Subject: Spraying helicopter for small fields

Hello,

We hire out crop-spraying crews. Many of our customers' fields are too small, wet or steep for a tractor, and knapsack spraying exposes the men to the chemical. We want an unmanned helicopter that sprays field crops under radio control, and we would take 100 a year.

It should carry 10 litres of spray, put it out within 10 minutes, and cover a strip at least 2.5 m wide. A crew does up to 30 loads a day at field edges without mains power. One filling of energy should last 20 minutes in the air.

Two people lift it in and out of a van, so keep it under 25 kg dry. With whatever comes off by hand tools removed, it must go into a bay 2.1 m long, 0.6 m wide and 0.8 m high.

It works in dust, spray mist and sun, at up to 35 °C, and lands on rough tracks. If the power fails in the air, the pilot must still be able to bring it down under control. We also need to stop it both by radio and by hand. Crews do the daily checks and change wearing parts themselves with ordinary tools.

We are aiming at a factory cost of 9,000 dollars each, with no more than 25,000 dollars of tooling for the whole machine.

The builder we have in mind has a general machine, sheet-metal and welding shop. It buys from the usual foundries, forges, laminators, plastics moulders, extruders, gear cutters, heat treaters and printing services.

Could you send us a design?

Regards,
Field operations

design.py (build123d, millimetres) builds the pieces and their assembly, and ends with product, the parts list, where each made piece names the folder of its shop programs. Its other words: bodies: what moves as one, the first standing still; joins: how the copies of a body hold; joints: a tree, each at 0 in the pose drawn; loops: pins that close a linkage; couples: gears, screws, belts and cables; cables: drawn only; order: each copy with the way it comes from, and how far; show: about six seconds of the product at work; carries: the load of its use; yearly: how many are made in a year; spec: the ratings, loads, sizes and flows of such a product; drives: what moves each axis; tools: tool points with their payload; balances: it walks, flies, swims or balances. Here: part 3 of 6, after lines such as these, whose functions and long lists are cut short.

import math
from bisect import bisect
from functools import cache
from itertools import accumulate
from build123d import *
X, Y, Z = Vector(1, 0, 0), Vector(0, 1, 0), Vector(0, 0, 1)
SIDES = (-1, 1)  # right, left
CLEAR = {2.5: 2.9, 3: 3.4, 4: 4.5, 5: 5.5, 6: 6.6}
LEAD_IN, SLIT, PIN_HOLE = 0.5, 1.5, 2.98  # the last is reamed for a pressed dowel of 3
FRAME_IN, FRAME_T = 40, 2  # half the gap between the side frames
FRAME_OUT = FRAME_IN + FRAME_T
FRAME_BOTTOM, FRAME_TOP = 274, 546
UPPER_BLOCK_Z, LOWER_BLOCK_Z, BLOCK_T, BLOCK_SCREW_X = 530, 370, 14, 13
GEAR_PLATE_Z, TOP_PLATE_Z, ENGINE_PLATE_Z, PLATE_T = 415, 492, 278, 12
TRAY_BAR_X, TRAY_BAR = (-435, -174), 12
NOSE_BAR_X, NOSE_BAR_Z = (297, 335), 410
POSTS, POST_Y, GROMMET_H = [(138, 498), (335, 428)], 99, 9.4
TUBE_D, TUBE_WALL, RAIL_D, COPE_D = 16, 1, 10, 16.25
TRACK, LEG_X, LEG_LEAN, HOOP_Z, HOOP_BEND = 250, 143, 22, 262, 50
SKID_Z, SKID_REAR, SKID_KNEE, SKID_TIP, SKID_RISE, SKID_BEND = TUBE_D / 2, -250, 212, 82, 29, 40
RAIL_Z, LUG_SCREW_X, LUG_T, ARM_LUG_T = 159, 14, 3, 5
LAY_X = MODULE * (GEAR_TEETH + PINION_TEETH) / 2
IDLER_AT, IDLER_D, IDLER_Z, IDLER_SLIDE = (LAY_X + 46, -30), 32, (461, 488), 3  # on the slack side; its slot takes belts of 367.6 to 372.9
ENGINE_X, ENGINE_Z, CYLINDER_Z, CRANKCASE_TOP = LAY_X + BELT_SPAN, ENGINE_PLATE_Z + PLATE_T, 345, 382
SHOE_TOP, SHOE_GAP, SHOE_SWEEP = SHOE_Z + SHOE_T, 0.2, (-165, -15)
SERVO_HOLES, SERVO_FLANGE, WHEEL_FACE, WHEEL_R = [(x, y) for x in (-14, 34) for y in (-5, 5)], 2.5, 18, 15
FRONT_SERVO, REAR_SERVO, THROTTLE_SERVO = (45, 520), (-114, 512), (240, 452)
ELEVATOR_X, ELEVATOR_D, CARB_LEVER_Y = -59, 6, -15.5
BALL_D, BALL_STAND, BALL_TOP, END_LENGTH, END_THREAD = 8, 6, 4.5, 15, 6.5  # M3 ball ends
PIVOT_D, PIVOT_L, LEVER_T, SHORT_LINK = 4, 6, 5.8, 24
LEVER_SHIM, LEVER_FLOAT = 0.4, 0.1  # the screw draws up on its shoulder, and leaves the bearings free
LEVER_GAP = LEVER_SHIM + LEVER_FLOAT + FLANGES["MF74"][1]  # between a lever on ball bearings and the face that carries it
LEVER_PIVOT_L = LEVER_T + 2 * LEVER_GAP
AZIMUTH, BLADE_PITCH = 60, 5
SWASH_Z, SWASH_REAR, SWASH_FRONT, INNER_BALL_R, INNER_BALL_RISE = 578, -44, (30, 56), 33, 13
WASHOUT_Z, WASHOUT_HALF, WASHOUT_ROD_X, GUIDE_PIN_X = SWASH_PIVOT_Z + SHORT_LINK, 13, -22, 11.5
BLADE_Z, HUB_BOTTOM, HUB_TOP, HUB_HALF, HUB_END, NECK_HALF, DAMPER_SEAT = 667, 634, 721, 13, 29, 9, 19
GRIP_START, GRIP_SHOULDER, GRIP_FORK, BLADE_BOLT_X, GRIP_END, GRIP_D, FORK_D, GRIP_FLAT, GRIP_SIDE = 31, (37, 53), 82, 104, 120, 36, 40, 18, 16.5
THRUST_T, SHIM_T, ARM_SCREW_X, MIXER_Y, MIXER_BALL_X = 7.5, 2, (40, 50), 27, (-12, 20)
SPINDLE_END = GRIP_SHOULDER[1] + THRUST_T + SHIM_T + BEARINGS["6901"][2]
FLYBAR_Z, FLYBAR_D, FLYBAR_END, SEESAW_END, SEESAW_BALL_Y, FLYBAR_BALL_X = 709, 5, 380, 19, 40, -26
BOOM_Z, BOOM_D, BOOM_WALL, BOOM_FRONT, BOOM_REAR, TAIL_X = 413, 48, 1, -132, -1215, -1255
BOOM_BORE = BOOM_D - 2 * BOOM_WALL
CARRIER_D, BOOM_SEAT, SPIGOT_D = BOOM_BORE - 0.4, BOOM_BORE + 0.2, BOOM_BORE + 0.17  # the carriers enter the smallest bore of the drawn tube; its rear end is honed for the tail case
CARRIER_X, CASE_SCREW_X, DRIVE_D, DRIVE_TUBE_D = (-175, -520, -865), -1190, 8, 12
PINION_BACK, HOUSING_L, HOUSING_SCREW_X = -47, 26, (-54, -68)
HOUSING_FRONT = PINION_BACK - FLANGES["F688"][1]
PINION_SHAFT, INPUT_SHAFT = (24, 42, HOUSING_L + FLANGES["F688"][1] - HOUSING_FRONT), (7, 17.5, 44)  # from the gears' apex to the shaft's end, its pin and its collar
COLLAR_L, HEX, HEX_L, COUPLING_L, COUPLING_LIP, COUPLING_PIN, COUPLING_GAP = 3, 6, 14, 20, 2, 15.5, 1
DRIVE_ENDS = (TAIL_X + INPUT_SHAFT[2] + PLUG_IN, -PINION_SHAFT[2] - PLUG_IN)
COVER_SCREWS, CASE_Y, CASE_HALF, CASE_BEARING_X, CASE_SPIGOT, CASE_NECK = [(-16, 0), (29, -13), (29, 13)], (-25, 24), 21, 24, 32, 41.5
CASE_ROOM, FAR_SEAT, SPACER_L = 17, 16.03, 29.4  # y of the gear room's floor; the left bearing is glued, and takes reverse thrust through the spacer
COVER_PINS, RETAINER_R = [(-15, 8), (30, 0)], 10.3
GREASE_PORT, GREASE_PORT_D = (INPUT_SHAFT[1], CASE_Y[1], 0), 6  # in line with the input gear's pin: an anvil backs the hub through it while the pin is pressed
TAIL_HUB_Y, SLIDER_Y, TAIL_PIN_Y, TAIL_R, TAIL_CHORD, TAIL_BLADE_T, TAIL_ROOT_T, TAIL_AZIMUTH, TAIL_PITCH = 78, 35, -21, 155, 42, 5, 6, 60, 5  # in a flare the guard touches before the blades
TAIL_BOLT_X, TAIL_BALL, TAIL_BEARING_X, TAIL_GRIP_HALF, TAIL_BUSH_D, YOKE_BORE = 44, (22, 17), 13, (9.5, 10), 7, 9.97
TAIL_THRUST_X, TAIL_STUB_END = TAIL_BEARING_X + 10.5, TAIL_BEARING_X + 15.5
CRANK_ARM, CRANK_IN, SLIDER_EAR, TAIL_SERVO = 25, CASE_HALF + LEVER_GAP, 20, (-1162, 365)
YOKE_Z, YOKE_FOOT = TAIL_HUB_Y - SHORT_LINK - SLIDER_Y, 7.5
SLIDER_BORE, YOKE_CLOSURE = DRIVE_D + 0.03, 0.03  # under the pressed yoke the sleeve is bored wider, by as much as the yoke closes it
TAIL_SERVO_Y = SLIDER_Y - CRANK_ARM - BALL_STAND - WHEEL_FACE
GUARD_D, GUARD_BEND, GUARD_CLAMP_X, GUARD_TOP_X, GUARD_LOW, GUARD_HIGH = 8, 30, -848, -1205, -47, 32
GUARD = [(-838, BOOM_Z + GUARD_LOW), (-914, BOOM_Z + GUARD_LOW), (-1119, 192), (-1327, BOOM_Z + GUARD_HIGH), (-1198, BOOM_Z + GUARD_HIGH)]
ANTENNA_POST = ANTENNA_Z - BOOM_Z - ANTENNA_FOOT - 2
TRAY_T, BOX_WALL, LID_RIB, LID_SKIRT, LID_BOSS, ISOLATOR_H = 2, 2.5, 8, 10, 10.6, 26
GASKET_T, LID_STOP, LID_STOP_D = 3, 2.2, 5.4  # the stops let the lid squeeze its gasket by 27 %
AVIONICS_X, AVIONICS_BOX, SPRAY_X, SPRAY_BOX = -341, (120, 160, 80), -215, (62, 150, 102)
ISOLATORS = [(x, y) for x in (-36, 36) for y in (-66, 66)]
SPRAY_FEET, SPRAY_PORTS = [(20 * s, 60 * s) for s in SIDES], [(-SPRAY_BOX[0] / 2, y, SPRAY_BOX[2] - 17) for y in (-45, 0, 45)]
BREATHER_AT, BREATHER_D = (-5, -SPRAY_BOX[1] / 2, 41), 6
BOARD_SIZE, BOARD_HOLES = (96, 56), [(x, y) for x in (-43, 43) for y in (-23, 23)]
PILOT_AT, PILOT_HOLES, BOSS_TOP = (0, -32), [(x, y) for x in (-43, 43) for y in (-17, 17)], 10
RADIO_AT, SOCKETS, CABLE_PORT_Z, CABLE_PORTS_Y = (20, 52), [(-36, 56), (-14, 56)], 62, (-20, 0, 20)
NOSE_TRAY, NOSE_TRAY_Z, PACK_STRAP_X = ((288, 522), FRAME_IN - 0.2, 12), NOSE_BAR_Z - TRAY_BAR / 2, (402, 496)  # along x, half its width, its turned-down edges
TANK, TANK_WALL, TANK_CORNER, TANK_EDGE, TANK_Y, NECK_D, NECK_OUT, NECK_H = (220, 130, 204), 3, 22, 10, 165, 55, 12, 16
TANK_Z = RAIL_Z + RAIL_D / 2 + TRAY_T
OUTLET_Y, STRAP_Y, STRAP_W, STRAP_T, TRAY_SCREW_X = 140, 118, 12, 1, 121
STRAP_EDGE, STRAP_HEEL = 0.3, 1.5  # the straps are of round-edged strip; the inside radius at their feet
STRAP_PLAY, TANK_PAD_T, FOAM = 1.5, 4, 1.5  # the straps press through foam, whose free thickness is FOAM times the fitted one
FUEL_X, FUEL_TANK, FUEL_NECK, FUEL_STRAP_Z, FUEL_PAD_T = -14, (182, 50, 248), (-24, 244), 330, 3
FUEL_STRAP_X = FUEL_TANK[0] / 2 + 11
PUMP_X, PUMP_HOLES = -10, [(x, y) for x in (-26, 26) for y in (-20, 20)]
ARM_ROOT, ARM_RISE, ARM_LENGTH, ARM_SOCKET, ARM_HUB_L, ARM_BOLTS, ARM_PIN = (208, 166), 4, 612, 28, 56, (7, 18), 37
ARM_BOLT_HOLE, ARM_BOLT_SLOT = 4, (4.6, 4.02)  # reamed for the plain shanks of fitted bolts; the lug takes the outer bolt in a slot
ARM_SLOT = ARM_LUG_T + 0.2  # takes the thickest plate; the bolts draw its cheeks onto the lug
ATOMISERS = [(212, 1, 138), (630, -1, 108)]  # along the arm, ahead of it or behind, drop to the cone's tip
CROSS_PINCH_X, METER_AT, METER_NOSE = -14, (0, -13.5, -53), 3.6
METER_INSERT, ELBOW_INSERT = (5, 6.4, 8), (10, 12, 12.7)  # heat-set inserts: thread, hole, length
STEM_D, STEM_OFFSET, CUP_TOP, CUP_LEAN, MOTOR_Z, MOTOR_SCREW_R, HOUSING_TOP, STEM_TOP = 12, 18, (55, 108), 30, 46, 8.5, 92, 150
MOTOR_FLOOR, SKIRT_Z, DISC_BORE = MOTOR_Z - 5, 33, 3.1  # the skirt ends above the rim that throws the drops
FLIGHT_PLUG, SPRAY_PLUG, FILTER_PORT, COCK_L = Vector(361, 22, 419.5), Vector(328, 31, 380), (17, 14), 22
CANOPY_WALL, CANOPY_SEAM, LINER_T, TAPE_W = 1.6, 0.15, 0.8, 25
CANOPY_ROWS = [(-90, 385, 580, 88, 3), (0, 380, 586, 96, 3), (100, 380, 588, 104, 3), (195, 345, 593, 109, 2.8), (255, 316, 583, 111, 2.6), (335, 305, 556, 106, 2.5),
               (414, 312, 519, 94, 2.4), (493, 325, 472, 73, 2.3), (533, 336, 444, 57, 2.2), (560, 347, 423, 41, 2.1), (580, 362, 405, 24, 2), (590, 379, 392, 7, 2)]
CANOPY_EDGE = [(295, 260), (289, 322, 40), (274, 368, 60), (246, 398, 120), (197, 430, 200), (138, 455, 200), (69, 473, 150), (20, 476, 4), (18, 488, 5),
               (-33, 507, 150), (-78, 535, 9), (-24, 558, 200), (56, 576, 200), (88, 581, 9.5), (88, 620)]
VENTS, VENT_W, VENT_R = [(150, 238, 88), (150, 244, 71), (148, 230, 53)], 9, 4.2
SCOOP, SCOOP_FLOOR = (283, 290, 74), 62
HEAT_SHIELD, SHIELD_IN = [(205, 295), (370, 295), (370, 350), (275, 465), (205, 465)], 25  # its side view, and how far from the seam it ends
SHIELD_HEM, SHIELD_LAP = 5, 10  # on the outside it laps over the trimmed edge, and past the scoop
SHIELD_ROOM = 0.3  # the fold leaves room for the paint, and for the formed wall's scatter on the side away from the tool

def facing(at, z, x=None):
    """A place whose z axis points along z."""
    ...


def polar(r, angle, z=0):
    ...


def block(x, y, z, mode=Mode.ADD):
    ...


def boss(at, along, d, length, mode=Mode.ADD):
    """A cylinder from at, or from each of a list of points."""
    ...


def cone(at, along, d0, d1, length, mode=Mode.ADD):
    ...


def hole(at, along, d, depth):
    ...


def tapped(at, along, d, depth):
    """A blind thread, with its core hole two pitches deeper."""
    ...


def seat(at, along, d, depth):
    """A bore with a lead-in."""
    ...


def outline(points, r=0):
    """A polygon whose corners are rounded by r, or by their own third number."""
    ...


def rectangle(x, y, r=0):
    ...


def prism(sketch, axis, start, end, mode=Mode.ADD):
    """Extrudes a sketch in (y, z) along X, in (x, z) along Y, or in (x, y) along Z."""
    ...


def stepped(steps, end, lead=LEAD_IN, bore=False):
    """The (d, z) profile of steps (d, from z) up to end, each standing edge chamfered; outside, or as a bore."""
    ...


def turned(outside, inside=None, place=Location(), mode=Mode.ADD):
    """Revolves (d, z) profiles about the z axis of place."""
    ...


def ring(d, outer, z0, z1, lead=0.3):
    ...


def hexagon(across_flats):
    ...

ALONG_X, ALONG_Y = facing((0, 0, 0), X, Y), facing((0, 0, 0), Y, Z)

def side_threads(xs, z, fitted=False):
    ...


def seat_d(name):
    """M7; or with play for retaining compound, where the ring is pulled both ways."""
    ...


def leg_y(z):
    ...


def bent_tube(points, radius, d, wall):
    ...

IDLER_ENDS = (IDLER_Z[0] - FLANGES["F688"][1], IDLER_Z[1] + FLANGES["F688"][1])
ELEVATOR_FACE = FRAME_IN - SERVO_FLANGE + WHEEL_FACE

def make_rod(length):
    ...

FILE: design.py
@cache
def make_antenna_post():
    top = ANTENNA_POST
    with BuildPart() as part:
        turned([(4.8, -9.5), (6, -8.9), (6, -2), (4.6, -2), (4.6, 0), (9, 0), (9, top), (4.6, top), (4.6, top + 2), (6, top + 2), (6, top + 7.4), (4.8, top + 8)])
    return part.part


@cache
def make_tail_guard():
    with BuildPart() as part:
        bent_tube([(x, 0, z) for x, z in GUARD], GUARD_BEND, GUARD_D, 1)
    return part.part


@cache
def make_drive_tube():
    """It carries torque only, and plugs onto the hexagon of a gear shaft at each end."""
    with BuildPart() as part:
        turned([(DRIVE_TUBE_D - 0.04, x) for x in DRIVE_ENDS], [(DRIVE_TUBE_D - 2, x) for x in DRIVE_ENDS], ALONG_X)
        for x, s in zip(DRIVE_ENDS, SIDES):
            hole((x - s * COUPLING_PIN, -DRIVE_TUBE_D, 0), Y, 2, 2 * DRIVE_TUBE_D)
    return part.part


@cache
def make_tube_coupling():
    """Bonded and pinned into the tube, whose end is z = 0."""
    with BuildPart() as part:
        turned(stepped([(DRIVE_TUBE_D - 2.1, -COUPLING_L), (DRIVE_TUBE_D - 0.2, 0)], COUPLING_LIP, 0.3))
        prism(hexagon(HEX + 0.05), Z, -COUPLING_L, COUPLING_LIP, Mode.SUBTRACT)
        cone((0, 0, COUPLING_LIP), -Z, 8.5, 5.5, 1.5, Mode.SUBTRACT)
        hole((0, -DRIVE_TUBE_D, -COUPLING_PIN), Y, 1.98, 2 * DRIVE_TUBE_D)
    return part.part


@cache
def gear_shaft(start, pin, collar):
    """z runs from the apex of its bevel gear; the bearings lie between the gear and the collar."""
    hexed, end = collar + COLLAR_L, collar + COLLAR_L + HEX_L
    with BuildPart() as part:
        turned([*stepped([(DRIVE_D - 0.01, start), (10.5, collar)], hexed, 0.3), (6.8, hexed), (6.8, end - 1), (4.8, end)])
        with BuildSketch(Plane.XY.offset(hexed)):
            Circle(HEX)
            add(hexagon(HEX), mode=Mode.SUBTRACT)
        extrude(amount=HEX_L, mode=Mode.SUBTRACT)
        hole((0, -DRIVE_D, pin), Y, 3, 2 * DRIVE_D)
    return part.part


def make_pinion_shaft():
    return gear_shaft(*PINION_SHAFT)


def make_input_shaft():
    return gear_shaft(*INPUT_SHAFT)


@cache
def make_input_spacer():
    with BuildPart() as part:
        ring(13, 15.9, CASE_BEARING_X + 5, INPUT_SHAFT[2] - 5, 0)
    return part.part


@cache
def make_bearing_carrier():
    """Its O-ring takes up the scatter of the boom's bore."""
    with BuildPart() as part:
        turned([(CARRIER_D - 2, 0), (CARRIER_D, 1), (CARRIER_D, 4.5), (BOOM_BORE - 4, 4.5), (BOOM_BORE - 4, 7.5), (CARRIER_D, 7.5), (CARRIER_D, 11), (CARRIER_D - 2, 12)],
               stepped([(seat_d("6801") - 0.02, 0), (18, 5)], 12, bore=True))
    return part.part


@cache
def make_pinion_housing():
    """It stands between the side frames, so that the boom has no part in the mesh of the bevel gears; its front face is x = 0."""
    with BuildPart() as part:
        half = [(FRAME_IN, 5, 1), (13, 5, 5), (6, 11.5, 6), (-6, 11.5, 6), (-13, 5, 5), (-FRAME_IN, 5, 1)]
        prism(outline(half + [(-y, -z, r) for y, z, r in half]), X, -HOUSING_L, 0)
        hole((0, 0, 0), -X, seat_d("F688"), HOUSING_L)
        side_threads([x - HOUSING_FRONT for x in HOUSING_SCREW_X], 0, fitted=True)
    return part.part


def case_outline(end, corner):
    return outline([(-CASE_HALF, -CASE_HALF, CASE_HALF - 0.5), (end, -CASE_HALF, corner), (end, CASE_HALF, corner), (-CASE_HALF, CASE_HALF, CASE_HALF - 0.5)])


@cache
def make_tail_case():
    """The gears' apex is the origin; it opens to the right, and its spigot lies in the boom."""
    end, (near, far) = BOOM_REAR - TAIL_X, CASE_Y
    with BuildPart() as part:
        prism(case_outline(end, 0), Y, near, far)
        block((CRANK_ARM - 4, CRANK_ARM + 4), (far, SLIDER_Y + 5), (-CASE_HALF, CASE_HALF))
        turned([(CASE_NECK, end), (CASE_NECK, end + 3), (SPIGOT_D, end + 3), (SPIGOT_D, end + CASE_SPIGOT - 0.3), (SPIGOT_D - 0.6, end + CASE_SPIGOT)], place=ALONG_X)
        prism(outline([(-12, -17, 12), (23, -17), (23, 17), (-12, 17, 12)], 4.5), Y, near, CASE_ROOM, Mode.SUBTRACT)
        hole((0, 0, 0), Y, 13, far)
        seat((0, far, 0), -Y, FAR_SEAT, 5)
        hole((end + CASE_SPIGOT, 0, 0), -X, 37, CASE_SPIGOT - 4)
        seat((end + 4, 0, 0), -X, seat_d("688"), end + 4 - CASE_BEARING_X)
        hole((20, 0, 0), X, 13, 10)
        hole(GREASE_PORT, -Y, GREASE_PORT_D, far - CASE_ROOM)
        for x, z in COVER_SCREWS:
            tapped((x, near, z), Y, 3, 7)
        hole((CASE_SCREW_X - TAIL_X, -BOOM_D, 0), Y, 3, 2 * BOOM_D)
        hole([(x, near, z) for x, z in COVER_PINS], Y, PIN_HOLE, 6.5)
        for s in SIDES:
            tapped((CRANK_ARM, SLIDER_Y, s * CASE_HALF), Z * -s, 3, 6)
            tapped((INPUT_SHAFT[2], 0, s * RETAINER_R), -X, 3, 7)
    return part.part


@cache
def make_case_cover():
    near = CASE_Y[0]
    with BuildPart() as part:
        prism(case_outline(36, 4), Y, near - 3, near)
        boss((0, near - 3, 0), -Y, 21, 4)
        seat((0, near, 0), -Y, seat_d("688"), 5)
        hole((0, near - 5, 0), -Y, 13, 0.8)
        for x, z in COVER_SCREWS:
            hole((x, near, z), -Y, CLEAR[3], 3)
        hole([(x, near, z) for x, z in COVER_PINS], -Y, 3.02, 3)
    return part.part


@cache
def make_tail_shaft():
    """z runs to the left."""
    with BuildPart() as part:
        turned(stepped([(DRIVE_D - 0.01, CASE_Y[0] - 5)], TAIL_HUB_Y + 8))
        for z in (TAIL_PIN_Y, TAIL_HUB_Y):
            hole((0, -DRIVE_D, z), Y, 3, 2 * DRIVE_D)
    return part.part


@cache
def make_tail_spacer():
    with BuildPart() as part:
        turned(stepped([(10.5, 0)], SPACER_L, 0.2), [(DRIVE_D + 0.1, 0), (DRIVE_D + 0.1, SPACER_L)])
    return part.part


@cache
def make_tail_hub():
    end = TAIL_STUB_END
    with BuildPart() as part:
        turned(stepped([(DRIVE_D - 0.01, -end), (10.5, -TAIL_BEARING_X), (14, -9), (10.5, 9), (DRIVE_D - 0.01, TAIL_BEARING_X)], end, 0.3), place=ALONG_X)
        hole((0, 0, -8), Z, DRIVE_D, 16)
        hole((0, -8, 0), Y, PIN_HOLE, 16)
        for s in SIDES:
            tapped((s * end, 0, 0), X * -s, 4, 8)
    return part.part


@cache
def make_tail_grip():
    horn, end, (y, z) = TAIL_BALL[0] - BALL_STAND, TAIL_BOLT_X + 8, TAIL_GRIP_HALF
    with BuildPart() as part:
        prism(outline([(10, -y, 1), (end, -y, 6), (end, y, 6), (horn, y, 2.2), (horn, TAIL_BALL[1] + 4, 1), (10, TAIL_BALL[1] + 4, 1)]), Z, -z, z)
        block((TAIL_BOLT_X - 12, end), (-y, y), (-TAIL_ROOT_T / 2, TAIL_ROOT_T / 2), Mode.SUBTRACT)
        hole((10, 0, 0), X, 12, 4)
        hole((TAIL_BEARING_X, 0, 0), X, seat_d("688"), 40)
        hole((TAIL_BOLT_X, 0, -z), Z, TAIL_BUSH_D, 2 * z)
        hole((10, TAIL_BALL[1], 0), X, 3, 6)
    return part.part


@cache
def make_slider_sleeve():
    """z runs out along the tail shaft from the middle of the slider's inner bearing."""
    with BuildPart() as part:
        turned(stepped([(12.8, -4), (10.01, -2.5)], YOKE_Z + 3.5, 0.3), stepped([(SLIDER_BORE, -4), (SLIDER_BORE + YOKE_CLOSURE, YOKE_FOOT)], YOKE_Z + 3.5, 0.3, bore=True))
    return part.part


@cache
def make_slider_ring():
    """A pin above and one below the shaft, so that the bellcrank pushes it squarely."""
    half = [(4, -SLIDER_EAR, 1), (12, -5, 12), (12, 5, 12), (4, SLIDER_EAR, 1)]
    with BuildPart() as part:
        prism(outline(half + [(-x, -y, r) for x, y, r in half]), Z, -4, 7.5)
        hole((0, 0, -4), Z, 16, 2)
        seat((0, 0, 7.5), -Z, seat_d("6800"), 10)
        for s in SIDES:
            hole((0, s * SLIDER_EAR, 0), Y * -s, PIN_HOLE, 12)
    return part.part


@cache
def make_slider_yoke():
    face, y = TAIL_BALL[0] - PIVOT_L / 2, TAIL_BALL[1]
    half = [(face, y - 4.5, 1), (face, y + 4.5, 1), (face - 7, y + 4.5, 3), (3, 8, 6), (-8, 8, 7)]
    with BuildPart() as part:
        prism(outline(half + [(-a, -b, r) for a, b, r in half]), Z, -3.5, 3.5)
        boss((0, 0, 0), Z, 12.8, YOKE_Z - YOKE_FOOT)
        seat((0, 0, YOKE_Z - YOKE_FOOT), -Z, YOKE_BORE, YOKE_Z)
        for s in SIDES:
            tapped((s * face, s * y, 0), X * -s, 3, 5.5)
    return part.part


@cache
def make_bellcrank():
    """It straddles the lug of the tail case. Its two forks, toward -x, take the slider's pins; its arm under the case takes the rod from the servo."""
    tip, out = -CRANK_ARM - 4, CRANK_IN + LEVER_T
    half = [(8, CRANK_IN, 4.2), (tip, CRANK_IN, 0), (tip, out, 0), (13, out, 6)]
    with BuildPart() as part:
        prism(outline(half + [(x, -z, r) for x, z, r in half[::-1]]), Y, -5, 5)
        block((-4.5, 4.5), (tip, 0), (-out, -CRANK_IN))
        block((tip, 1.8 - CRANK_ARM), (-3.05 / 2, 3.05 / 2), (-out, out), Mode.SUBTRACT)
        hole((0, 0, -out), Z, seat_d("MF74"), 2 * out)
        hole((0, -CRANK_ARM, -out), Z, 3, LEVER_T)
    return part.part


# ---------------------------------------------------------------- boxes

def folded(points, r, t):
    """The edge of a sheet whose middle runs through points, bent to the inside radius r."""
    with BuildSketch() as edge:
        with BuildLine():
            FilletPolyline(*points, radius=r + t / 2)
        trace(line_width=t)
    return edge.sketch


BOX_TRAY = ((-447, -168), 84, 7)  # along x, half its width, its turned-down edges


def channel(ends, half, lip):
    middle = half - TRAY_T / 2
    prism(folded([(-middle, -lip - TRAY_T), (-middle, -TRAY_T / 2), (middle, -TRAY_T / 2), (middle, -lip - TRAY_T)], TRAY_T, TRAY_T), X, *ends)

@cache
def make_nose_tray():
    with BuildPart() as part:
        channel(*NOSE_TRAY)
        prism(rectangle((PACK_STRAP_X[0] + 12, PACK_STRAP_X[1] - 12), (-20, 20), 10), Z, -TRAY_T, 0, Mode.SUBTRACT)
        for x, y in NOSE_TRAY_HOLES:
            hole((x, y, 0), -Z, CLEAR[4], TRAY_T)
    return part.part


@cache
def make_box_tray():
    with BuildPart() as part:
        channel(*BOX_TRAY)
        for window in (rectangle((AVIONICS_X - 62, AVIONICS_X + 88), (-48, 48), 12), rectangle((SPRAY_X - 22, SPRAY_X + 22), (-48, 48), 12)):
            prism(window, Z, -TRAY_T, 0, Mode.SUBTRACT)
        for x, y in BOX_TRAY_HOLES:
            hole((x, y, 0), -Z, CLEAR[4], TRAY_T)
    return part.part


BOX_TRAY_HOLES = [*[(x, 18 * s) for x in TRAY_BAR_X for s in SIDES], *[(AVIONICS_X + x, y) for x, y in ISOLATORS], *[(SPRAY_X + x, y) for x, y in SPRAY_FEET]]
NOSE_TRAY_HOLES = [(x, 18 * s) for x in NOSE_BAR_X for s in SIDES]


def lid_screws(size):
    return [(a * (size[0] / 2 - 5.5), b * (size[1] / 2 - 5.5)) for a in SIDES for b in SIDES]


def open_box(size):
    length, width, high = size
    prism(rectangle((-length / 2, length / 2), (-width / 2, width / 2), 5.5), Z, 0, high)
    prism(rectangle((BOX_WALL - length / 2, length / 2 - BOX_WALL), (BOX_WALL - width / 2, width / 2 - BOX_WALL), 3), Z, BOX_WALL, high, Mode.SUBTRACT)
    for x, y in lid_screws(size):
        boss((x, y, 1), Z, LID_BOSS, high - 1)
        hole((x, y, high), -Z, 2.4, 10)
    hole((0, width / 2, CABLE_PORT_Z), -Y, 12.3, BOX_WALL)  # for the stop switch


def board_bosses(points):
    for x, y in points:
        boss((x, y, 1), Z, 7, BOSS_TOP - 1)
        hole((x, y, BOSS_TOP), -Z, 2.4, 8.5)


def box_outline(size, grow):
    return rectangle((-size[0] / 2 - grow, size[0] / 2 + grow), (-size[1] / 2 - grow, size[1] / 2 + grow), 5.5 + grow)


def lid(size):
    """Its skirt sheds water past the gasket, and with the ribs keeps it flat between the screws."""
    prism(box_outline(size, 2.3), Z, -LID_SKIRT, BOX_WALL)
    prism(box_outline(size, 0.4), Z, -LID_SKIRT, 0, Mode.SUBTRACT)
    prism(rectangle((11.5 - size[0] / 2, size[0] / 2 - 11.5), (BOX_WALL + 0.4 - size[1] / 2, size[1] / 2 - BOX_WALL - 0.4), 2), Z, -LID_RIB, 0)
    prism(rectangle((13.5 - size[0] / 2, size[0] / 2 - 13.5), (5 - size[1] / 2, size[1] / 2 - 5), 2), Z, -LID_RIB, 0, Mode.SUBTRACT)
    for y in (-size[1] / 4, 0, size[1] / 4):
        block((12 - size[0] / 2, size[0] / 2 - 12), (y - 1, y + 1), (-LID_RIB / 2, 0))
    for x, y in lid_screws(size):
        boss((x, y, 0), -Z, LID_STOP_D, LID_STOP)
        hole((x, y, -LID_STOP), Z, CLEAR[3], LID_STOP + BOX_WALL)


@cache
def gasket(size):
    """Closed-cell EPDM foam, at its free thickness; it rings each screw."""
    corners = [(x, y, 0) for x, y in lid_screws(size)]
    with BuildPart() as part:
        prism(box_outline(size, 0), Z, 0, GASKET_T)
        prism(box_outline(size, -BOX_WALL), Z, 0, GASKET_T, Mode.SUBTRACT)
        boss(corners, Z, LID_BOSS, GASKET_T)
        hole(corners, Z, LID_STOP_D, GASKET_T)
    return part.part


def make_avionics_gasket():
    return gasket(AVIONICS_BOX)


def make_spray_gasket():
    return gasket(SPRAY_BOX)


@cache
def make_avionics_box():
    length, width, _ = AVIONICS_BOX
    with BuildPart() as part:
        open_box(AVIONICS_BOX)
        board_bosses([(PILOT_AT[0] + x, PILOT_AT[1] + y) for x, y in PILOT_HOLES])
        for x, y in ISOLATORS:
            hole((x, y, 0), Z, CLEAR[4], BOX_WALL)
        for (x, z), d in ((RADIO_AT, 6.4), *[(at, 12.3) for at in SOCKETS]):
            hole((x, -width / 2, z), Y, d, BOX_WALL)
        for y in CABLE_PORTS_Y:
            hole((length / 2, y, CABLE_PORT_Z), -X, 12, BOX_WALL)
        hole((-length / 2, 0, CABLE_PORT_Z), X, 12, BOX_WALL)
    return part.part


@cache
def make_avionics_lid():
    with BuildPart() as part:
        lid(AVIONICS_BOX)
    return part.part


@cache
def make_spray_box():
    with BuildPart() as part:
        open_box(SPRAY_BOX)
        board_bosses([(y, x) for x, y in BOARD_HOLES])
        for x, y in SPRAY_FEET:
            hole((x, y, 0), Z, CLEAR[4], BOX_WALL)
        hole(SPRAY_PORTS, X, 12, BOX_WALL)
        hole(BREATHER_AT, Y, BREATHER_D + 0.3, BOX_WALL)
    return part.part


@cache
def make_spray_lid():
    with BuildPart() as part:
        lid(SPRAY_BOX)
    return part.part


@cache
def make_spray_board():
    with BuildPart() as part:
        block((-BOARD_SIZE[0] / 2, BOARD_SIZE[0] / 2), (-BOARD_SIZE[1] / 2, BOARD_SIZE[1] / 2), (0, 1.6))
        for x, y in BOARD_HOLES:
            hole((x, y, 0), Z, 3.2, 1.6)
    return part.part


# ---------------------------------------------------------------- tanks and spray

TANK_TRAY = (127, 79, 234, 18)  # half its length, half that of its lips, half its width, the lips' depth
RAIL_Y = leg_y(RAIL_Z)
TANK_TRAY_HOLES = [*[(e * TRAY_SCREW_X, s * STRAP_Y) for s in SIDES for e in SIDES], *[(e * TRAY_SCREW_X, s * RAIL_Y) for s in SIDES for e in SIDES], *[(PUMP_X + x, y) for x, y in PUMP_HOLES]]
TANK_PORTS = (0, 40)  # x of the outlet and of the level sensor
NECK = Pos(0, -NECK_OUT, TANK[2])


@cache
def make_tank_tray():
    long, lip_long, half, lip = TANK_TRAY
    middle, shoulder = half - TRAY_T / 2, RAIL_Y + 12
    with BuildPart() as part:
        prism(folded([(-middle, -lip), (-middle, -TRAY_T / 2), (middle, -TRAY_T / 2), (middle, -lip)], TRAY_T, TRAY_T), X, -long, long)
        for s in SIDES:
            for e in SIDES:
                prism(outline([(e * (long + 1), s * shoulder, 0), (e * lip_long, s * (half - 12), 4), (e * lip_long, s * (half + 1), 0), (e * (long + 1), s * (half + 1), 0)]), Z, -lip, 0, Mode.SUBTRACT)
                prism(rectangle(sorted((e * 60, e * 102)), sorted((s * 108, s * 176)), 10), Z, -TRAY_T, 0, Mode.SUBTRACT)
            prism(rectangle(sorted((s * 48, s * 108)), (-38, 38), 10), Z, -TRAY_T, 0, Mode.SUBTRACT)
            for x in TANK_PORTS:
                hole((-s * x, s * OUTLET_Y, 0), -Z, 18.6, TRAY_T)
        for x, y in TANK_TRAY_HOLES:
            hole((x, y, 0), -Z, CLEAR[4], TRAY_T)
    return part.part


def tank_form(inset=0, mode=Mode.ADD):
    """The mould's hollow, or with an inset the room inside the wall; the recessed face looks toward -y."""
    length, width, high = TANK
    with BuildPart(mode=Mode.PRIVATE) as form:
        prism(rectangle((inset - length / 2, length / 2 - inset), (inset, high - inset), TANK_CORNER - inset), Y, inset - width / 2, width / 2 - inset)
        fillet(form.faces().filter_by(Axis.Y).edges(), TANK_EDGE - inset)
        loft([Plane.XZ.offset(width / 2 - depth - inset) * rectangle((-half, half), (42 - tall, 42 + tall), tall - 2) for depth, half, tall in ((-1, 46 + inset / 2, 17 + inset / 2), (4, 39 + inset / 2, 10 + inset / 2))], mode=Mode.SUBTRACT)
    add(form.part, mode=mode)


@cache
def make_tank():
    with BuildPart() as part:
        tank_form()
        tank_form(TANK_WALL, Mode.SUBTRACT)
        hole(NECK.position, -Z, NECK_D - 6, TANK_WALL + 1)
        for x in TANK_PORTS:
            hole((x, TANK_Y - OUTLET_Y, 0), Z, 10, TANK_WALL + 1)
    return part.part


FUEL_NECK_D, FUEL_NECK_H, FUEL_PORT_X, FUEL_HUMP = 36, 14, 55, 22
FILLER = facing((FUEL_NECK[0], -FUEL_TANK[1] / 2, FUEL_NECK[1]), -Y)


def fuel_tank_form(inset=0, mode=Mode.ADD):
    """The hump for the filler stands on its outer side only, clear of the main gear."""
    length, width, high = FUEL_TANK
    (x, z), half = FUEL_NECK, length / 2 - inset
    humped = outline([(-half, inset), (half, inset), (half, high - inset), (x + 26 - inset, high - inset, 6 + inset), (x + 26 - inset, z + 26 - inset, 15 - inset), (x - 26 + inset, z + 26 - inset, 15 - inset),
                      (x - 26 + inset, high - inset, 6 + inset), (-half, high - inset)], 12 - inset)
    for side, start, end in ((humped, inset, FUEL_HUMP - inset), (rectangle((-half, half), (inset, high - inset), 12 - inset), 7 + inset, width - inset)):
        with BuildPart(mode=Mode.PRIVATE) as form:
            prism(side, Y, start - width / 2, end - width / 2)
            fillet(form.faces().filter_by(Axis.Y).edges(), 6 - inset)
        add(form.part, mode=mode)
    if inset:  # the wall runs evenly round the hump's foot
        back = FUEL_HUMP - width / 2
        prism(outline([(back - 3 * inset, high - 2 * inset), (back + 1, high - 2 * inset), (back + 1, high - inset), (back - inset, high - inset, inset), (back - inset, high + 1), (back - 3 * inset, high + 1)]),
              X, x - 22, x + 22, mode)


@cache
def make_fuel_tank():
    with BuildPart() as part:
        fuel_tank_form()
        fuel_tank_form(TANK_WALL, Mode.SUBTRACT)
        hole(FILLER.position, Y, FUEL_NECK_D - 6, TANK_WALL + 1)
        hole((FUEL_PORT_X, 0, FUEL_TANK[2]), -Z, 10, TANK_WALL + 1)
    return part.part


def strap_line(half, high, foot):
    """The middle of a hat-shaped strap, whose inside is half wide and high."""
    side = [(foot + 6, STRAP_T / 2), (half + STRAP_T / 2, STRAP_T / 2), (half + STRAP_T / 2, high + STRAP_T / 2)]
    return [(-x, z) for x, z in side] + side[::-1]


def strap(half, high, foot, corner):
    line = strap_line(half, high, foot)
    with BuildLine(Plane.XZ) as path:
        FilletPolyline(*line, radius=[r + STRAP_T / 2 for r in (STRAP_HEEL, corner, corner, STRAP_HEEL)])
    with BuildSketch(Plane((line[0][0], 0, line[0][1]), x_dir=Y, z_dir=X)) as section:
        RectangleRounded(STRAP_W, STRAP_T, STRAP_EDGE)
    sweep(section.sketch, path.wire())
    for s in SIDES:
        hole((s * foot, 0, 0), Z, CLEAR[4], STRAP_T)


TANK_STRAP = dict(half=TANK[0] / 2 + STRAP_PLAY, high=TANK[2] + TANK_PAD_T, foot=TRAY_SCREW_X, corner=TANK_CORNER)
FUEL_STRAP = dict(half=FUEL_TANK[0] / 2 + STRAP_PLAY, high=FUEL_TANK[1] + FUEL_PAD_T, foot=FUEL_STRAP_X, corner=6)


@cache
def make_tank_strap():
    with BuildPart() as part:
        strap(**TANK_STRAP)
    return part.part


@cache
def make_fuel_strap():
    with BuildPart() as part:
        strap(**FUEL_STRAP)
    return part.part


@cache
def make_arm_hub():
    """x runs out along the arm; the slot takes the lug on the leg."""
    with BuildPart() as part:
        turned([(27, 0), (28, 0.5), (28, 44), (46, 44), (48, 45), (48, ARM_HUB_L - 3), (42, ARM_HUB_L)], place=ALONG_X)
        seat((ARM_HUB_L, 0, 0), -X, TUBE_D + 0.05, ARM_HUB_L - ARM_SOCKET)
        block((0, 24), (-15, 15), (-ARM_SLOT / 2, ARM_SLOT / 2), Mode.SUBTRACT)
        for s in SIDES:
            block((0, 43), (-15, 15), (s * 12, s * 15), Mode.SUBTRACT)
        for x in (*ARM_BOLTS, ARM_PIN):
            hole((x, 0, -15), Z, ARM_BOLT_HOLE, 30)
    return part.part


@cache
def make_spray_arm():
    with BuildPart() as part:
        turned([(TUBE_D, ARM_SOCKET), (TUBE_D, ARM_SOCKET + ARM_LENGTH)], [(TUBE_D - 2 * TUBE_WALL, ARM_SOCKET), (TUBE_D - 2 * TUBE_WALL, ARM_SOCKET + ARM_LENGTH)], ALONG_X)
        hole((ARM_PIN, 0, -TUBE_D), Z, ARM_BOLT_HOLE, 2 * TUBE_D)
    return part.part


@cache
def make_cross_clamp():
    """The arm runs along y through the origin, in the slit bore; the atomiser's stem along z."""
    back, front = CROSS_PINCH_X - 5.5, STEM_OFFSET + 12
    with BuildPart() as part:
        prism(rectangle((back, front), (-11, 11), 2), Y, -9, 9)
        seat((0, 9, 0), -Y, TUBE_D + 0.05, 18)
        seat((STEM_OFFSET, 0, 11), -Z, STEM_D, 22)
        block((back, 0), (-9, 9), (-SLIT / 2, SLIT / 2), Mode.SUBTRACT)
        hole((CROSS_PINCH_X, 0, 0), Z, CLEAR[4], 11)
        hole((CROSS_PINCH_X, 0, 0), -Z, 4, 11)
        hole((STEM_OFFSET, 0, 0), X, 4, 12)
    return part.part


CUP = facing((CUP_TOP[0], 0, CUP_TOP[1]), polar(1, 90 - CUP_LEAN).rotate(Axis.X, 90), Y)  # z runs up the feed cup from its top
METER = CUP * facing(METER_AT, -Y, X)


@cache
def make_atomiser_body():
    """The cone's tip is the origin; liquid runs down the slanted cup, past the metering screw's nose, into the cone's dish."""
    with BuildPart() as part:
        turned([(58, SKIRT_Z), (58, SKIRT_Z + 2), (40, 47), (34, 62), (34, HOUSING_TOP)])
        turned([(14, -72), (14, -46), (40, -34), (43, -5), (50, -5), (50, 0)], place=CUP)
        turned([(12, METER_AT[1]), (12, 0)], place=METER)
        prism(outline([(14, 64), (25, 64), (27, 88), (14, 88)]), Y, -2, 2)
        turned([(54, SKIRT_Z), (41, MOTOR_FLOOR)], mode=Mode.SUBTRACT)
        hole((0, 0, MOTOR_Z), Z, 28.2, HOUSING_TOP)
        hole((0, 0, MOTOR_FLOOR), Z, 10.3, 6)
        for s in SIDES:
            hole((0, s * MOTOR_SCREW_R, MOTOR_FLOOR), Z, CLEAR[2.5], 6)
        hole((0, -17, HOUSING_TOP - 4), Y, CLEAR[3], 34)
        turned([(3, -82), (3, -46), (35, -32), (38, -6), (19, -6), (19, -ELBOW_INSERT[2]), (ELBOW_INSERT[1], -ELBOW_INSERT[2]), (ELBOW_INSERT[1], 0)], place=CUP, mode=Mode.SUBTRACT)
        turned([(METER_NOSE + 0.2, -16.5), (METER_NOSE + 0.2, -10), (6, -10), (6, -METER_INSERT[2]), (METER_INSERT[1], -METER_INSERT[2]), (METER_INSERT[1], 0)],
               place=METER, mode=Mode.SUBTRACT)  # the nose's way, the O-ring's gland, the insert's seat
    return part.part


@cache
def make_atomiser_cap():
    with BuildPart() as part:
        turned(stepped([(28, HOUSING_TOP - 7.5), (34, HOUSING_TOP), (STEM_D - 0.04, HOUSING_TOP + 4)], STEM_TOP), [(7, HOUSING_TOP - 7.5), (7, STEM_TOP)])
        block((-15, 15), (-6.5, 6.5), (HOUSING_TOP - 7.5, HOUSING_TOP), Mode.SUBTRACT)  # room for the motor's rear boss, its tabs and their wires
        hole((0, -17, HOUSING_TOP - 4), Y, 3, 34)
    return part.part


@cache
def make_atomiser_disc():
    with BuildPart() as part:
        turned([(5, 0), (9, 4), (30, 12), (49, 29), (49, 30)], [(0, 0), (0, 15), (DISC_BORE, 15), (DISC_BORE, 26), (10, 26), (30, 26), (46, 30)])
    return part.part


@cache
def make_metering_screw():
    """Its nose crosses the feed bore, and stands 1 open; two turns shut it, and its O-ring keeps the setting."""
    with BuildPart() as part:
        turned([(METER_NOSE - 0.6, -14), (METER_NOSE, -13.7), (METER_NOSE, -6), (5, -5.3), (5, 1), (3.8, 1), (3.8, 2.5), (11, 2.5), (12, 3), (12, 7.5), (11, 8)])
    return part.part


# ---------------------------------------------------------------- canopy

def even(rows, count=34):
    """Rows at even steps, on curves that pass through the given ones and never overshoot them."""
    steps = [math.hypot(b[0] - a[0], max(abs(v - u) for u, v in zip(a[1:4], b[1:4]))) for a, b in zip(rows, rows[1:])]
    rates = [[(v - u) / h for u, v in zip(a, b)] for a, b, h in zip(rows, rows[1:], steps)]
    slopes = [rates[0], *([2 * p * q / (p + q) if p * q > 0 else 0 for p, q in zip(a, b)] for a, b in zip(rates, rates[1:])), rates[-1]]
    out = []
    for i in range(count):
        s, k = i * sum(steps) / (count - 1), 0
        while k < len(steps) - 1 and s > steps[k]:
            s, k = s - steps[k], k + 1
        t, h = s / steps[k], steps[k]
        out.append([(1 + 2 * t) * (1 - t) ** 2 * a + t * (1 - t) ** 2 * h * p + t * t * (3 - 2 * t) * b + t * t * (t - 1) * h * q for a, b, p, q in zip(rows[k], rows[k + 1], slopes[k], slopes[k + 1])])
    return out


def half_section(x, z0, z1, width, power, y):
    """The right half of a section, from the plane y out to width, with 3 degrees of draft."""
    half, lean = (z1 - z0) / 2, math.tan(math.radians(3)) * width
    turns = [k * math.pi / 400 for k in range(401)]
    rise = [abs(math.sin(t)) ** (2 / power) if 0 < k < 400 else 0 for k, t in enumerate(turns)]
    fine = [Vector(x, y - (width + y) * r, z0 + half + (half - lean * r) * math.copysign(abs(math.cos(t)) ** (2 / power), math.cos(t))) for t, r in zip(turns, rise)]
    run = [0, *accumulate((b - a).length for a, b in zip(fine, fine[1:]))]
    spots = [(bisect(run, s := run[-1] * k / 12) - 1, s) for k in range(1, 12)]
    points = [fine[0], *(fine[i] + (fine[i + 1] - fine[i]) * ((s - run[i]) / (run[i + 1] - run[i])) for i, s in spots), fine[-1]]
    ways = [Vector(0, way * width, -lean).normalized() * (run[-1] / 12) for way in SIDES]
    return Wire([Edge.make_spline(points, ways, parameters=list(range(13)), scale=False), Edge.make_line(points[-1], points[0])])


@cache
def canopy_form(wall=0):
    """The right half as a solid, with its scoop; with a wall, the room inside it; a negative wall adds a layer outside."""
    rows = even(CANOPY_ROWS)
    if wall:
        def inward(k, column):
            a, b = rows[max(k - 1, 0)], rows[min(k + 1, len(rows) - 1)]
            return wall * math.hypot(1, (b[column] - a[column]) / (b[0] - a[0]))
        nose = rows[-1]
        rows = [(r[0] - (k == 0), r[1] + inward(k, 1), r[2] - inward(k, 2), r[3] - inward(k, 3), r[4]) for k, r in enumerate(rows[:-1])]
        rows.append((nose[0] - wall, nose[1] + 0.5, nose[2] - 0.5, nose[3] - 0.5, nose[4]))
    x, z, r = SCOOP
    with BuildPart() as form:
        add(Solid.make_loft([half_section(*row, 0.5 if wall else 0) for row in rows]))
        cone((x, wall - SCOOP_FLOOR, z), -Y, 2 * r - 24 + 1.2 * wall, 2 * r + 30 + 1.2 * wall, 60, Mode.SUBTRACT)
    return form.part


def canopy_trim():
    return outline([(620, 260), *CANOPY_EDGE, (620, 620)])


@cache
def make_canopy_right():
    with BuildPart() as part:
        add(canopy_form())
        add(canopy_form(CANOPY_WALL), mode=Mode.SUBTRACT)
        prism(canopy_trim(), Y, -130, -CANOPY_SEAM / 2, Mode.INTERSECT)
        for x0, x1, y in VENTS:
            prism(rectangle((x0, x1), (-y - VENT_W / 2, -y + VENT_W / 2), VENT_R), Z, 520, 620, Mode.SUBTRACT)
        for x, z in POSTS:
            hole((x, 0, z), -Y, 9, 130)
    return part.part


@cache
def make_canopy_left():
    with BuildPart() as part:
        add(make_canopy_right())
        mirror(about=Plane.XZ, mode=Mode.REPLACE)
    return part.part


def liner(region, y):
    """A layer on the inside of the right half, within a region of its side view and out to y."""
    add(canopy_form(CANOPY_WALL))
    prism(region, Y, y, 0, Mode.INTERSECT)
    add(canopy_form(CANOPY_WALL + LINER_T), mode=Mode.SUBTRACT)


@cache
def make_seam_tape():
    """Laid over the seam from inside, it makes one shell of the two halves"""
    with BuildPart() as part:
        liner(canopy_trim(), -TAPE_W / 2)
        mirror(about=Plane.XZ)
    return part.part


@cache
def shield_cloth():
    """The right one, foil outward: it lines the canopy beside the muffler, folds round the trimmed edge and covers the scoop."""
    x, z, r = SCOOP
    fold, hem = offset(canopy_trim(), LINER_T), offset(canopy_trim(), -SHIELD_HEM)
    with BuildPart() as wall:
        add(canopy_form(-SHIELD_ROOM))
        add(canopy_form(CANOPY_WALL), mode=Mode.SUBTRACT)
        prism(canopy_trim(), Y, -130, -CANOPY_SEAM / 2, Mode.INTERSECT)
    with BuildPart() as bare:
        prism(hem, Y, -130, -CANOPY_SEAM / 2)
        hole((x, 0, z), -Y, 2 * (r + SHIELD_LAP), 130)
        add(canopy_form(CANOPY_WALL / 2), mode=Mode.SUBTRACT)
    with BuildPart() as cloth:
        add(canopy_form(-SHIELD_ROOM - LINER_T))
        prism(outline(HEAT_SHIELD, 5) & fold, Y, -130, -SHIELD_IN, Mode.INTERSECT)
        add(canopy_form(CANOPY_WALL + LINER_T), mode=Mode.SUBTRACT)
        add(wall.part, mode=Mode.SUBTRACT)
        add(bare.part, mode=Mode.SUBTRACT)
    return cloth.part


@cache
def make_heat_shield(side):
    cloth = shield_cloth()
    with BuildPart() as part:
        add(cloth)
        if side > 0:
            mirror(about=Plane.XZ, mode=Mode.REPLACE)
    return part.part


# ---------------------------------------------------------------- where the copies stand

def on_frames(points, y=FRAME_OUT, sides=SIDES):
    return [facing((x, s * y, z), Y * s, X) for s in sides for x, z in points]


def both(place):
    """A place and its twin, half a turn round its parent's z."""
    return [place, Rot(0, 0, 180) * place]


def within(parents, *places):
    return [parent * place for parent in parents for place in places]


def up(z):
    return Pos(0, 0, z)


def at_x(x):
    return facing((x, 0, 0), X, Y)


def way(place, local=Z):
    return (place * Pos(local)).position - place.position


HERE, OVER = Location(), Rot(180, 0, 0)
ROTOR, LAY, ENGINE, BOOM = Rot(0, 0, AZIMUTH), Pos(LAY_X, 0, 0), Pos(ENGINE_X, 0, 0), up(BOOM_Z)
HALVES = [ROTOR * half for half in both(HERE)]
SPANS = within(HALVES, up(BLADE_Z))
GRIPS = within(SPANS, Rot(BLADE_PITCH, 0, 0))
MIXERS = within(GRIPS, facing((0, MIXER_Y + LEVER_GAP, 0), Y, X))
WASHOUTS, FLYBAR = within(HALVES, up(WASHOUT_Z)), within(HALVES, up(FLYBAR_Z))
FLYBAR_ARMS = within(FLYBAR, facing((0, SEESAW_END, 0), Y, X))
CASE = Pos(TAIL_X, 0, BOOM_Z)
TAIL_APEX = CASE * facing((0, 0, 0), -Y, X) * Rot(0, 0, TAIL_AZIMUTH)  # z is the way of the tail rotor's thrust
TAIL = TAIL_APEX * up(-TAIL_HUB_Y)
TAIL_SPANS = within([TAIL], *both(HERE))
TAIL_GRIPS = within(TAIL_SPANS, Rot(TAIL_PITCH, 0, 0))
SLIDER = CASE * facing((0, SLIDER_Y, 0), Y, -X)
BELLCRANK = Pos(TAIL_X + CRANK_ARM, SLIDER_Y, BOOM_Z)
IDLER = Pos(*IDLER_AT, 0)
COUPLINGS = [BOOM * facing((x, 0, 0), X * s, Z) for x, s in zip(DRIVE_ENDS, SIDES)]
SERVO_NAMES = ["right servo", "left servo", "rear servo", "throttle servo", "tail servo"]
SERVOS = [*on_frames([FRONT_SERVO], FRAME_IN - SERVO_FLANGE), facing((REAR_SERVO[0], SERVO_FLANGE - FRAME_IN, REAR_SERVO[1]), -Y, -X),
          facing((THROTTLE_SERVO[0], -FRAME_OUT - SERVO_FLANGE, THROTTLE_SERVO[1]), Y, X), facing((TAIL_SERVO[0], TAIL_SERVO_Y, TAIL_SERVO[1]), Y, X)]
ELEVATOR = facing((ELEVATOR_X, 0, REAR_SERVO[1]), Y, X)
THROTTLE = Pos(THROTTLE_SERVO[0], 0, CYLINDER_Z)
COLLAR = ROTOR * up(UPPER_BLOCK_Z) * OVER * Rot(0, 0, 180)
SKIDS = [Pos(0, s * TRACK, SKID_Z) for s in SIDES]
AVIONICS, SPRAY = Pos(AVIONICS_X, 0, FRAME_BOTTOM + ISOLATOR_H), Pos(SPRAY_X, 0, FRAME_BOTTOM)
BOXES = [(AVIONICS, AVIONICS_BOX), (SPRAY, SPRAY_BOX)]
PILOT, BOARD = AVIONICS * Pos(*PILOT_AT, BOSS_TOP), SPRAY * up(BOSS_TOP) * Rot(0, 0, 90)
SWITCHES = [box * facing((0, size[1] / 2, CABLE_PORT_Z), Y, X) for box, size in BOXES]
TANKS, FUEL = both(Pos(0, -TANK_Y, TANK_Z)), Pos(FUEL_X, -FRAME_OUT - FUEL_PAD_T - FUEL_TANK[1] / 2, TANK_Z)
PUMP = Pos(PUMP_X, 0, TANK_Z - TRAY_T)
DISTRIBUTOR, FILTER = (PUMP * facing((32 * s, -55, -38), X * s, Z) for s in SIDES)
COCKS = [FILTER * facing((0, -s * FILTER_PORT[0], FILTER_PORT[1]), Y * -s, X) for s in SIDES]
OUTLETS, FUEL_OUTLET = within(TANKS, Pos(TANK_PORTS[0], TANK_Y - OUTLET_Y, 0) * OVER), FUEL * Pos(FUEL_PORT_X, 0, FUEL_TANK[2])
ARMS = [facing((-LEG_X, s * ARM_ROOT[0], ARM_ROOT[1]), X * s, (Y * s).rotate(Axis.X, s * ARM_RISE)) for s in SIDES]
ARM_HOLES = [(arm * Pos(x, 0, 0)).position for arm in ARMS for x in (*ARM_BOLTS, ARM_PIN)]
CROSS_CLAMPS = [facing((arm * Pos(out, 0, 0)).position, way(arm, Y), X * ahead) for arm in ARMS for out, ahead, _ in ATOMISERS]
SPRAY_HEADS = [facing((clamp * Pos(STEM_OFFSET, 0, -drop)).position, way(clamp), -X if ahead > 0 else way(arm, X))
               for clamp, (arm, (_, ahead, drop)) in zip(CROSS_CLAMPS, [(arm, one) for arm in ARMS for one in ATOMISERS])]
ELBOWS = [head * CUP * Rot(0, 0, turn) for head, turn in zip(SPRAY_HEADS, (40, 0, -40, 0))]  # the inner hoses pass beside their clamps

# Shoulder screws of the levers that swing on ball bearings, placed on the face under their heads: the body that they are screwed into, the lever, the place
LEVERS = [*[("washout base", f"washout arm {k + 1}", WASHOUTS[k] * facing((0, WASHOUT_HALF + LEVER_PIVOT_L, 0), Y)) for k in (0, 1)],
          *[(f"grip {k + 1}", f"mixer {k + 1}", GRIPS[k] * facing((0, MIXER_Y + LEVER_PIVOT_L, 0), Y)) for k in (0, 1)],
          *[("rotor", "seesaw", FLYBAR[k] * facing((NECK_HALF + LEVER_PIVOT_L, 0, 0), X)) for k in (0, 1)],
          *[("frame", "bellcrank", BELLCRANK * facing((0, 0, s * (CASE_HALF + LEVER_PIVOT_L)), Z * s)) for s in SIDES]]
LEVER_SIDES = [(on, lever, place * side) for on, lever, place in LEVERS for side in (up(-LEVER_SHIM - LEVER_FLOAT), up(LEVER_SHIM + LEVER_FLOAT - LEVER_PIVOT_L) * OVER)]
# Ball bearings: name, type, place, body of the inner ring, body of the outer ring
BALL_BEARINGS = [
    *[("Mast bearing", "6002", up(z), "rotor", "frame") for z in (LOWER_BLOCK_Z + BLOCK_T - 9, GEAR_PLATE_Z + PLATE_T - 9, UPPER_BLOCK_Z)],
    *[("Drive bearing", "6901", Pos(x, 0, z), body, "frame") for x, z, body in ((LAY_X, GEAR_PLATE_Z + PLATE_T - 6, "layshaft"), (LAY_X, TOP_PLATE_Z, "layshaft"), (ENGINE_X, TOP_PLATE_Z, "clutch bell"))],
    ("Pilot bearing", "688", ENGINE * up(SHOE_TOP - 5), "clutch bell", "crank"),
    *[("Idler bearing", "F688", IDLER * facing((0, 0, z - 5 * s), Z * s), "frame", "idler") for z, s in zip(IDLER_ENDS, SIDES)],
    *[("Pinion bearing", "F688", BOOM * facing((x - 5 * s, 0, 0), X * s), "drive tube", "frame") for x, s in zip((-PINION_SHAFT[2], PINION_BACK), SIDES)],
    *[("Tube bearing", "6801", BOOM * at_x(x), "drive tube", "frame") for x in CARRIER_X],
    *[("Input bearing", "688", CASE * at_x(x), "drive tube", "frame") for x in (CASE_BEARING_X, INPUT_SHAFT[2] - 5)],
    *[("Tail shaft bearing", "688", TAIL_APEX * up(-y), "tail rotor", "frame") for y in CASE_Y],
    *[("Slider bearing", "6800", SLIDER * up(z), "slider", "slider ring") for z in (-2.5, 2.5)],
    *[("Tail grip bearing", "688", grip * at_x(TAIL_BEARING_X + x), "tail rotor", f"tail grip {k}") for k, grip in enumerate(TAIL_GRIPS, 1) for x in (0, 5)],
    ("Swash bearing", "6806", up(SWASH_Z - 3.5), "upper swash", "lower swash"),
    *[("Grip bearing", "6901", grip * at_x(x), "rotor", f"grip {k}") for k, grip in enumerate(GRIPS, 1) for x in (GRIP_START, SPINDLE_END - 6)],
    *[("Flybar bearing", "685", arm * up(-5), "flybar", "seesaw") for arm in FLYBAR_ARMS],
    *[("Lever bearing", "MF74", side * up(-2.5), on, lever) for on, lever, side in LEVER_SIDES]]


def ball(parent, at, along):
    """A link's ball stands off the face at at; its z is the screw's axis."""
    return parent * facing(Vector(at) + along * BALL_STAND, along)


def wheel_ball(k, x, y):
    return SERVO_NAMES[k], ball(SERVOS[k], (x * WHEEL_R, y * WHEEL_R, WHEEL_FACE), Z)


def inner_ball(half, along):
    return "upper swash", ball(half, along * (INNER_BALL_R - BALL_STAND) + Z * (SWASH_Z + INNER_BALL_RISE), along)


def mixer_ball(k, end):
    return f"mixer {k + 1}", ball(MIXERS[k], (MIXER_BALL_X[end], 0, LEVER_T), Z)

# Links with two balls: body, rod, (body, ball) that carries it, (body, ball) where it closes its loop
LINKS = [
    *[(f"swash link {k + 1}", "Swash rod", wheel_ball(k, -1, 0), ("lower swash", ball(HERE, (SWASH_FRONT[0], s * (SWASH_FRONT[1] - BALL_STAND), SWASH_Z), Y * s))) for k, s in enumerate(SIDES)],
    *[(f"elevator rod {k + 1}", "Elevator rod", wheel_ball(2, 0, s), ("elevator", ball(ELEVATOR, (0, s * WHEEL_R, -ELEVATOR_FACE), -Z))) for k, s in enumerate(SIDES)],
    ("throttle rod", "Throttle rod", wheel_ball(3, 1, 0), ("throttle", ball(THROTTLE, (WHEEL_R, CARB_LEVER_Y, 0), -Y))),
    ("tail rod", "Tail rod", wheel_ball(4, 0, -1), ("bellcrank", ball(BELLCRANK, (0, -CRANK_ARM, -CRANK_IN - LEVER_T), -Z))),
    *[(f"pitch rod {k + 1}", "Pitch rod", inner_ball(HALVES[k], Y), mixer_ball(k, 0)) for k in (0, 1)],
    *[(f"seesaw rod {k + 1}", "Seesaw rod", ("seesaw", ball(FLYBAR[k], (NECK_HALF + LEVER_GAP + LEVER_T, SEESAW_BALL_Y, 0), X)), mixer_ball(k, 1)) for k in (0, 1)],
    *[(f"flybar rod {k + 1}", "Flybar rod", (f"washout arm {k + 1}", ball(WASHOUTS[k], (WASHOUT_ROD_X, WASHOUT_HALF + LEVER_GAP + LEVER_T, 0), Y)),
       ("flybar", ball(FLYBAR_ARMS[k], (FLYBAR_BALL_X, 0, 1), -Z))) for k in (0, 1)]]
# Links with an eye and a ball: body, piece, (body, eye) that carries it, (body, ball)
HINGED_LINKS = [
    ("elevator link", "Elevator link", ("elevator", facing((SWASH_REAR, 0, REAR_SERVO[1]), -Y)), ("lower swash", ball(HERE, (SWASH_REAR + BALL_STAND, 0, SWASH_Z), -X))),
    *[(f"washout link {k + 1}", "Short link", (f"washout arm {k + 1}", WASHOUTS[k] * facing((INNER_BALL_R, 0, 0), -Y)), inner_ball(HALVES[k], X)) for k in (0, 1)],
    *[(f"tail link {k + 1}", "Short link", ("slider", TAIL_SPANS[k] * facing((*TAIL_BALL, SHORT_LINK), X)),
       (f"tail grip {k + 1}", ball(TAIL_GRIPS[k], (TAIL_BALL[0] - BALL_STAND, TAIL_BALL[1], 0), X))) for k in (0, 1)]]
# Each ball: its body, its place, its link's body, the far end of that link
BALLS = [*[(*ends[k], link, ends[1 - k][1]) for link, _, *ends in LINKS for k in (0, 1)], *[(*end, link, eye) for link, _, (_, eye), end in HINGED_LINKS]]
ROD_LENGTH = {rod: round((b.position - a.position).length - 2 * (END_LENGTH - END_THREAD)) for _, rod, (_, a), (_, b) in LINKS}
# Shoulder screws of the links' eyes: the body that they are screwed into, the link, the place
PIVOTS = [(body, link, eye * up(PIVOT_L / 2)) for link, _, (body, eye), _ in HINGED_LINKS]


def end_place(own, far):
    along = (far.position - own.position).normalized()
    return facing(own.position, way(own) - along * way(own).dot(along), along)


def rod_place(rod, a, b):
    along = (b.position - a.position).normalized()
    return facing((a.position + b.position) / 2 - along * ROD_LENGTH[rod] / 2, along)


def eye_place(eye, far):
    along = (far.position - eye.position).normalized()
    return facing(eye.position, along, way(eye).cross(along))


def make_swash_rod():
    return make_rod(ROD_LENGTH["Swash rod"])


def make_elevator_rod():
    return make_rod(ROD_LENGTH["Elevator rod"])


def make_throttle_rod():
    return make_rod(ROD_LENGTH["Throttle rod"])


def make_tail_rod():
    return make_rod(ROD_LENGTH["Tail rod"])


def make_pitch_rod():
    return make_rod(ROD_LENGTH["Pitch rod"])


def make_seesaw_rod():
    return make_rod(ROD_LENGTH["Seesaw rod"])


def make_flybar_rod():
    return make_rod(ROD_LENGTH["Flybar rod"])


# ---------------------------------------------------------------- hoses

def spot(place, x=0, y=0, z=0):
    return (place * Pos(x, y, z)).position


def headings(points):
    """The way a hose or cable runs at each of its points."""
    legs = [(b - a).normalized() for a, b in zip(points, points[1:])]
    return [(a + b).normalized() for a, b in zip(legs[:1] + legs, legs + legs[-1:])]
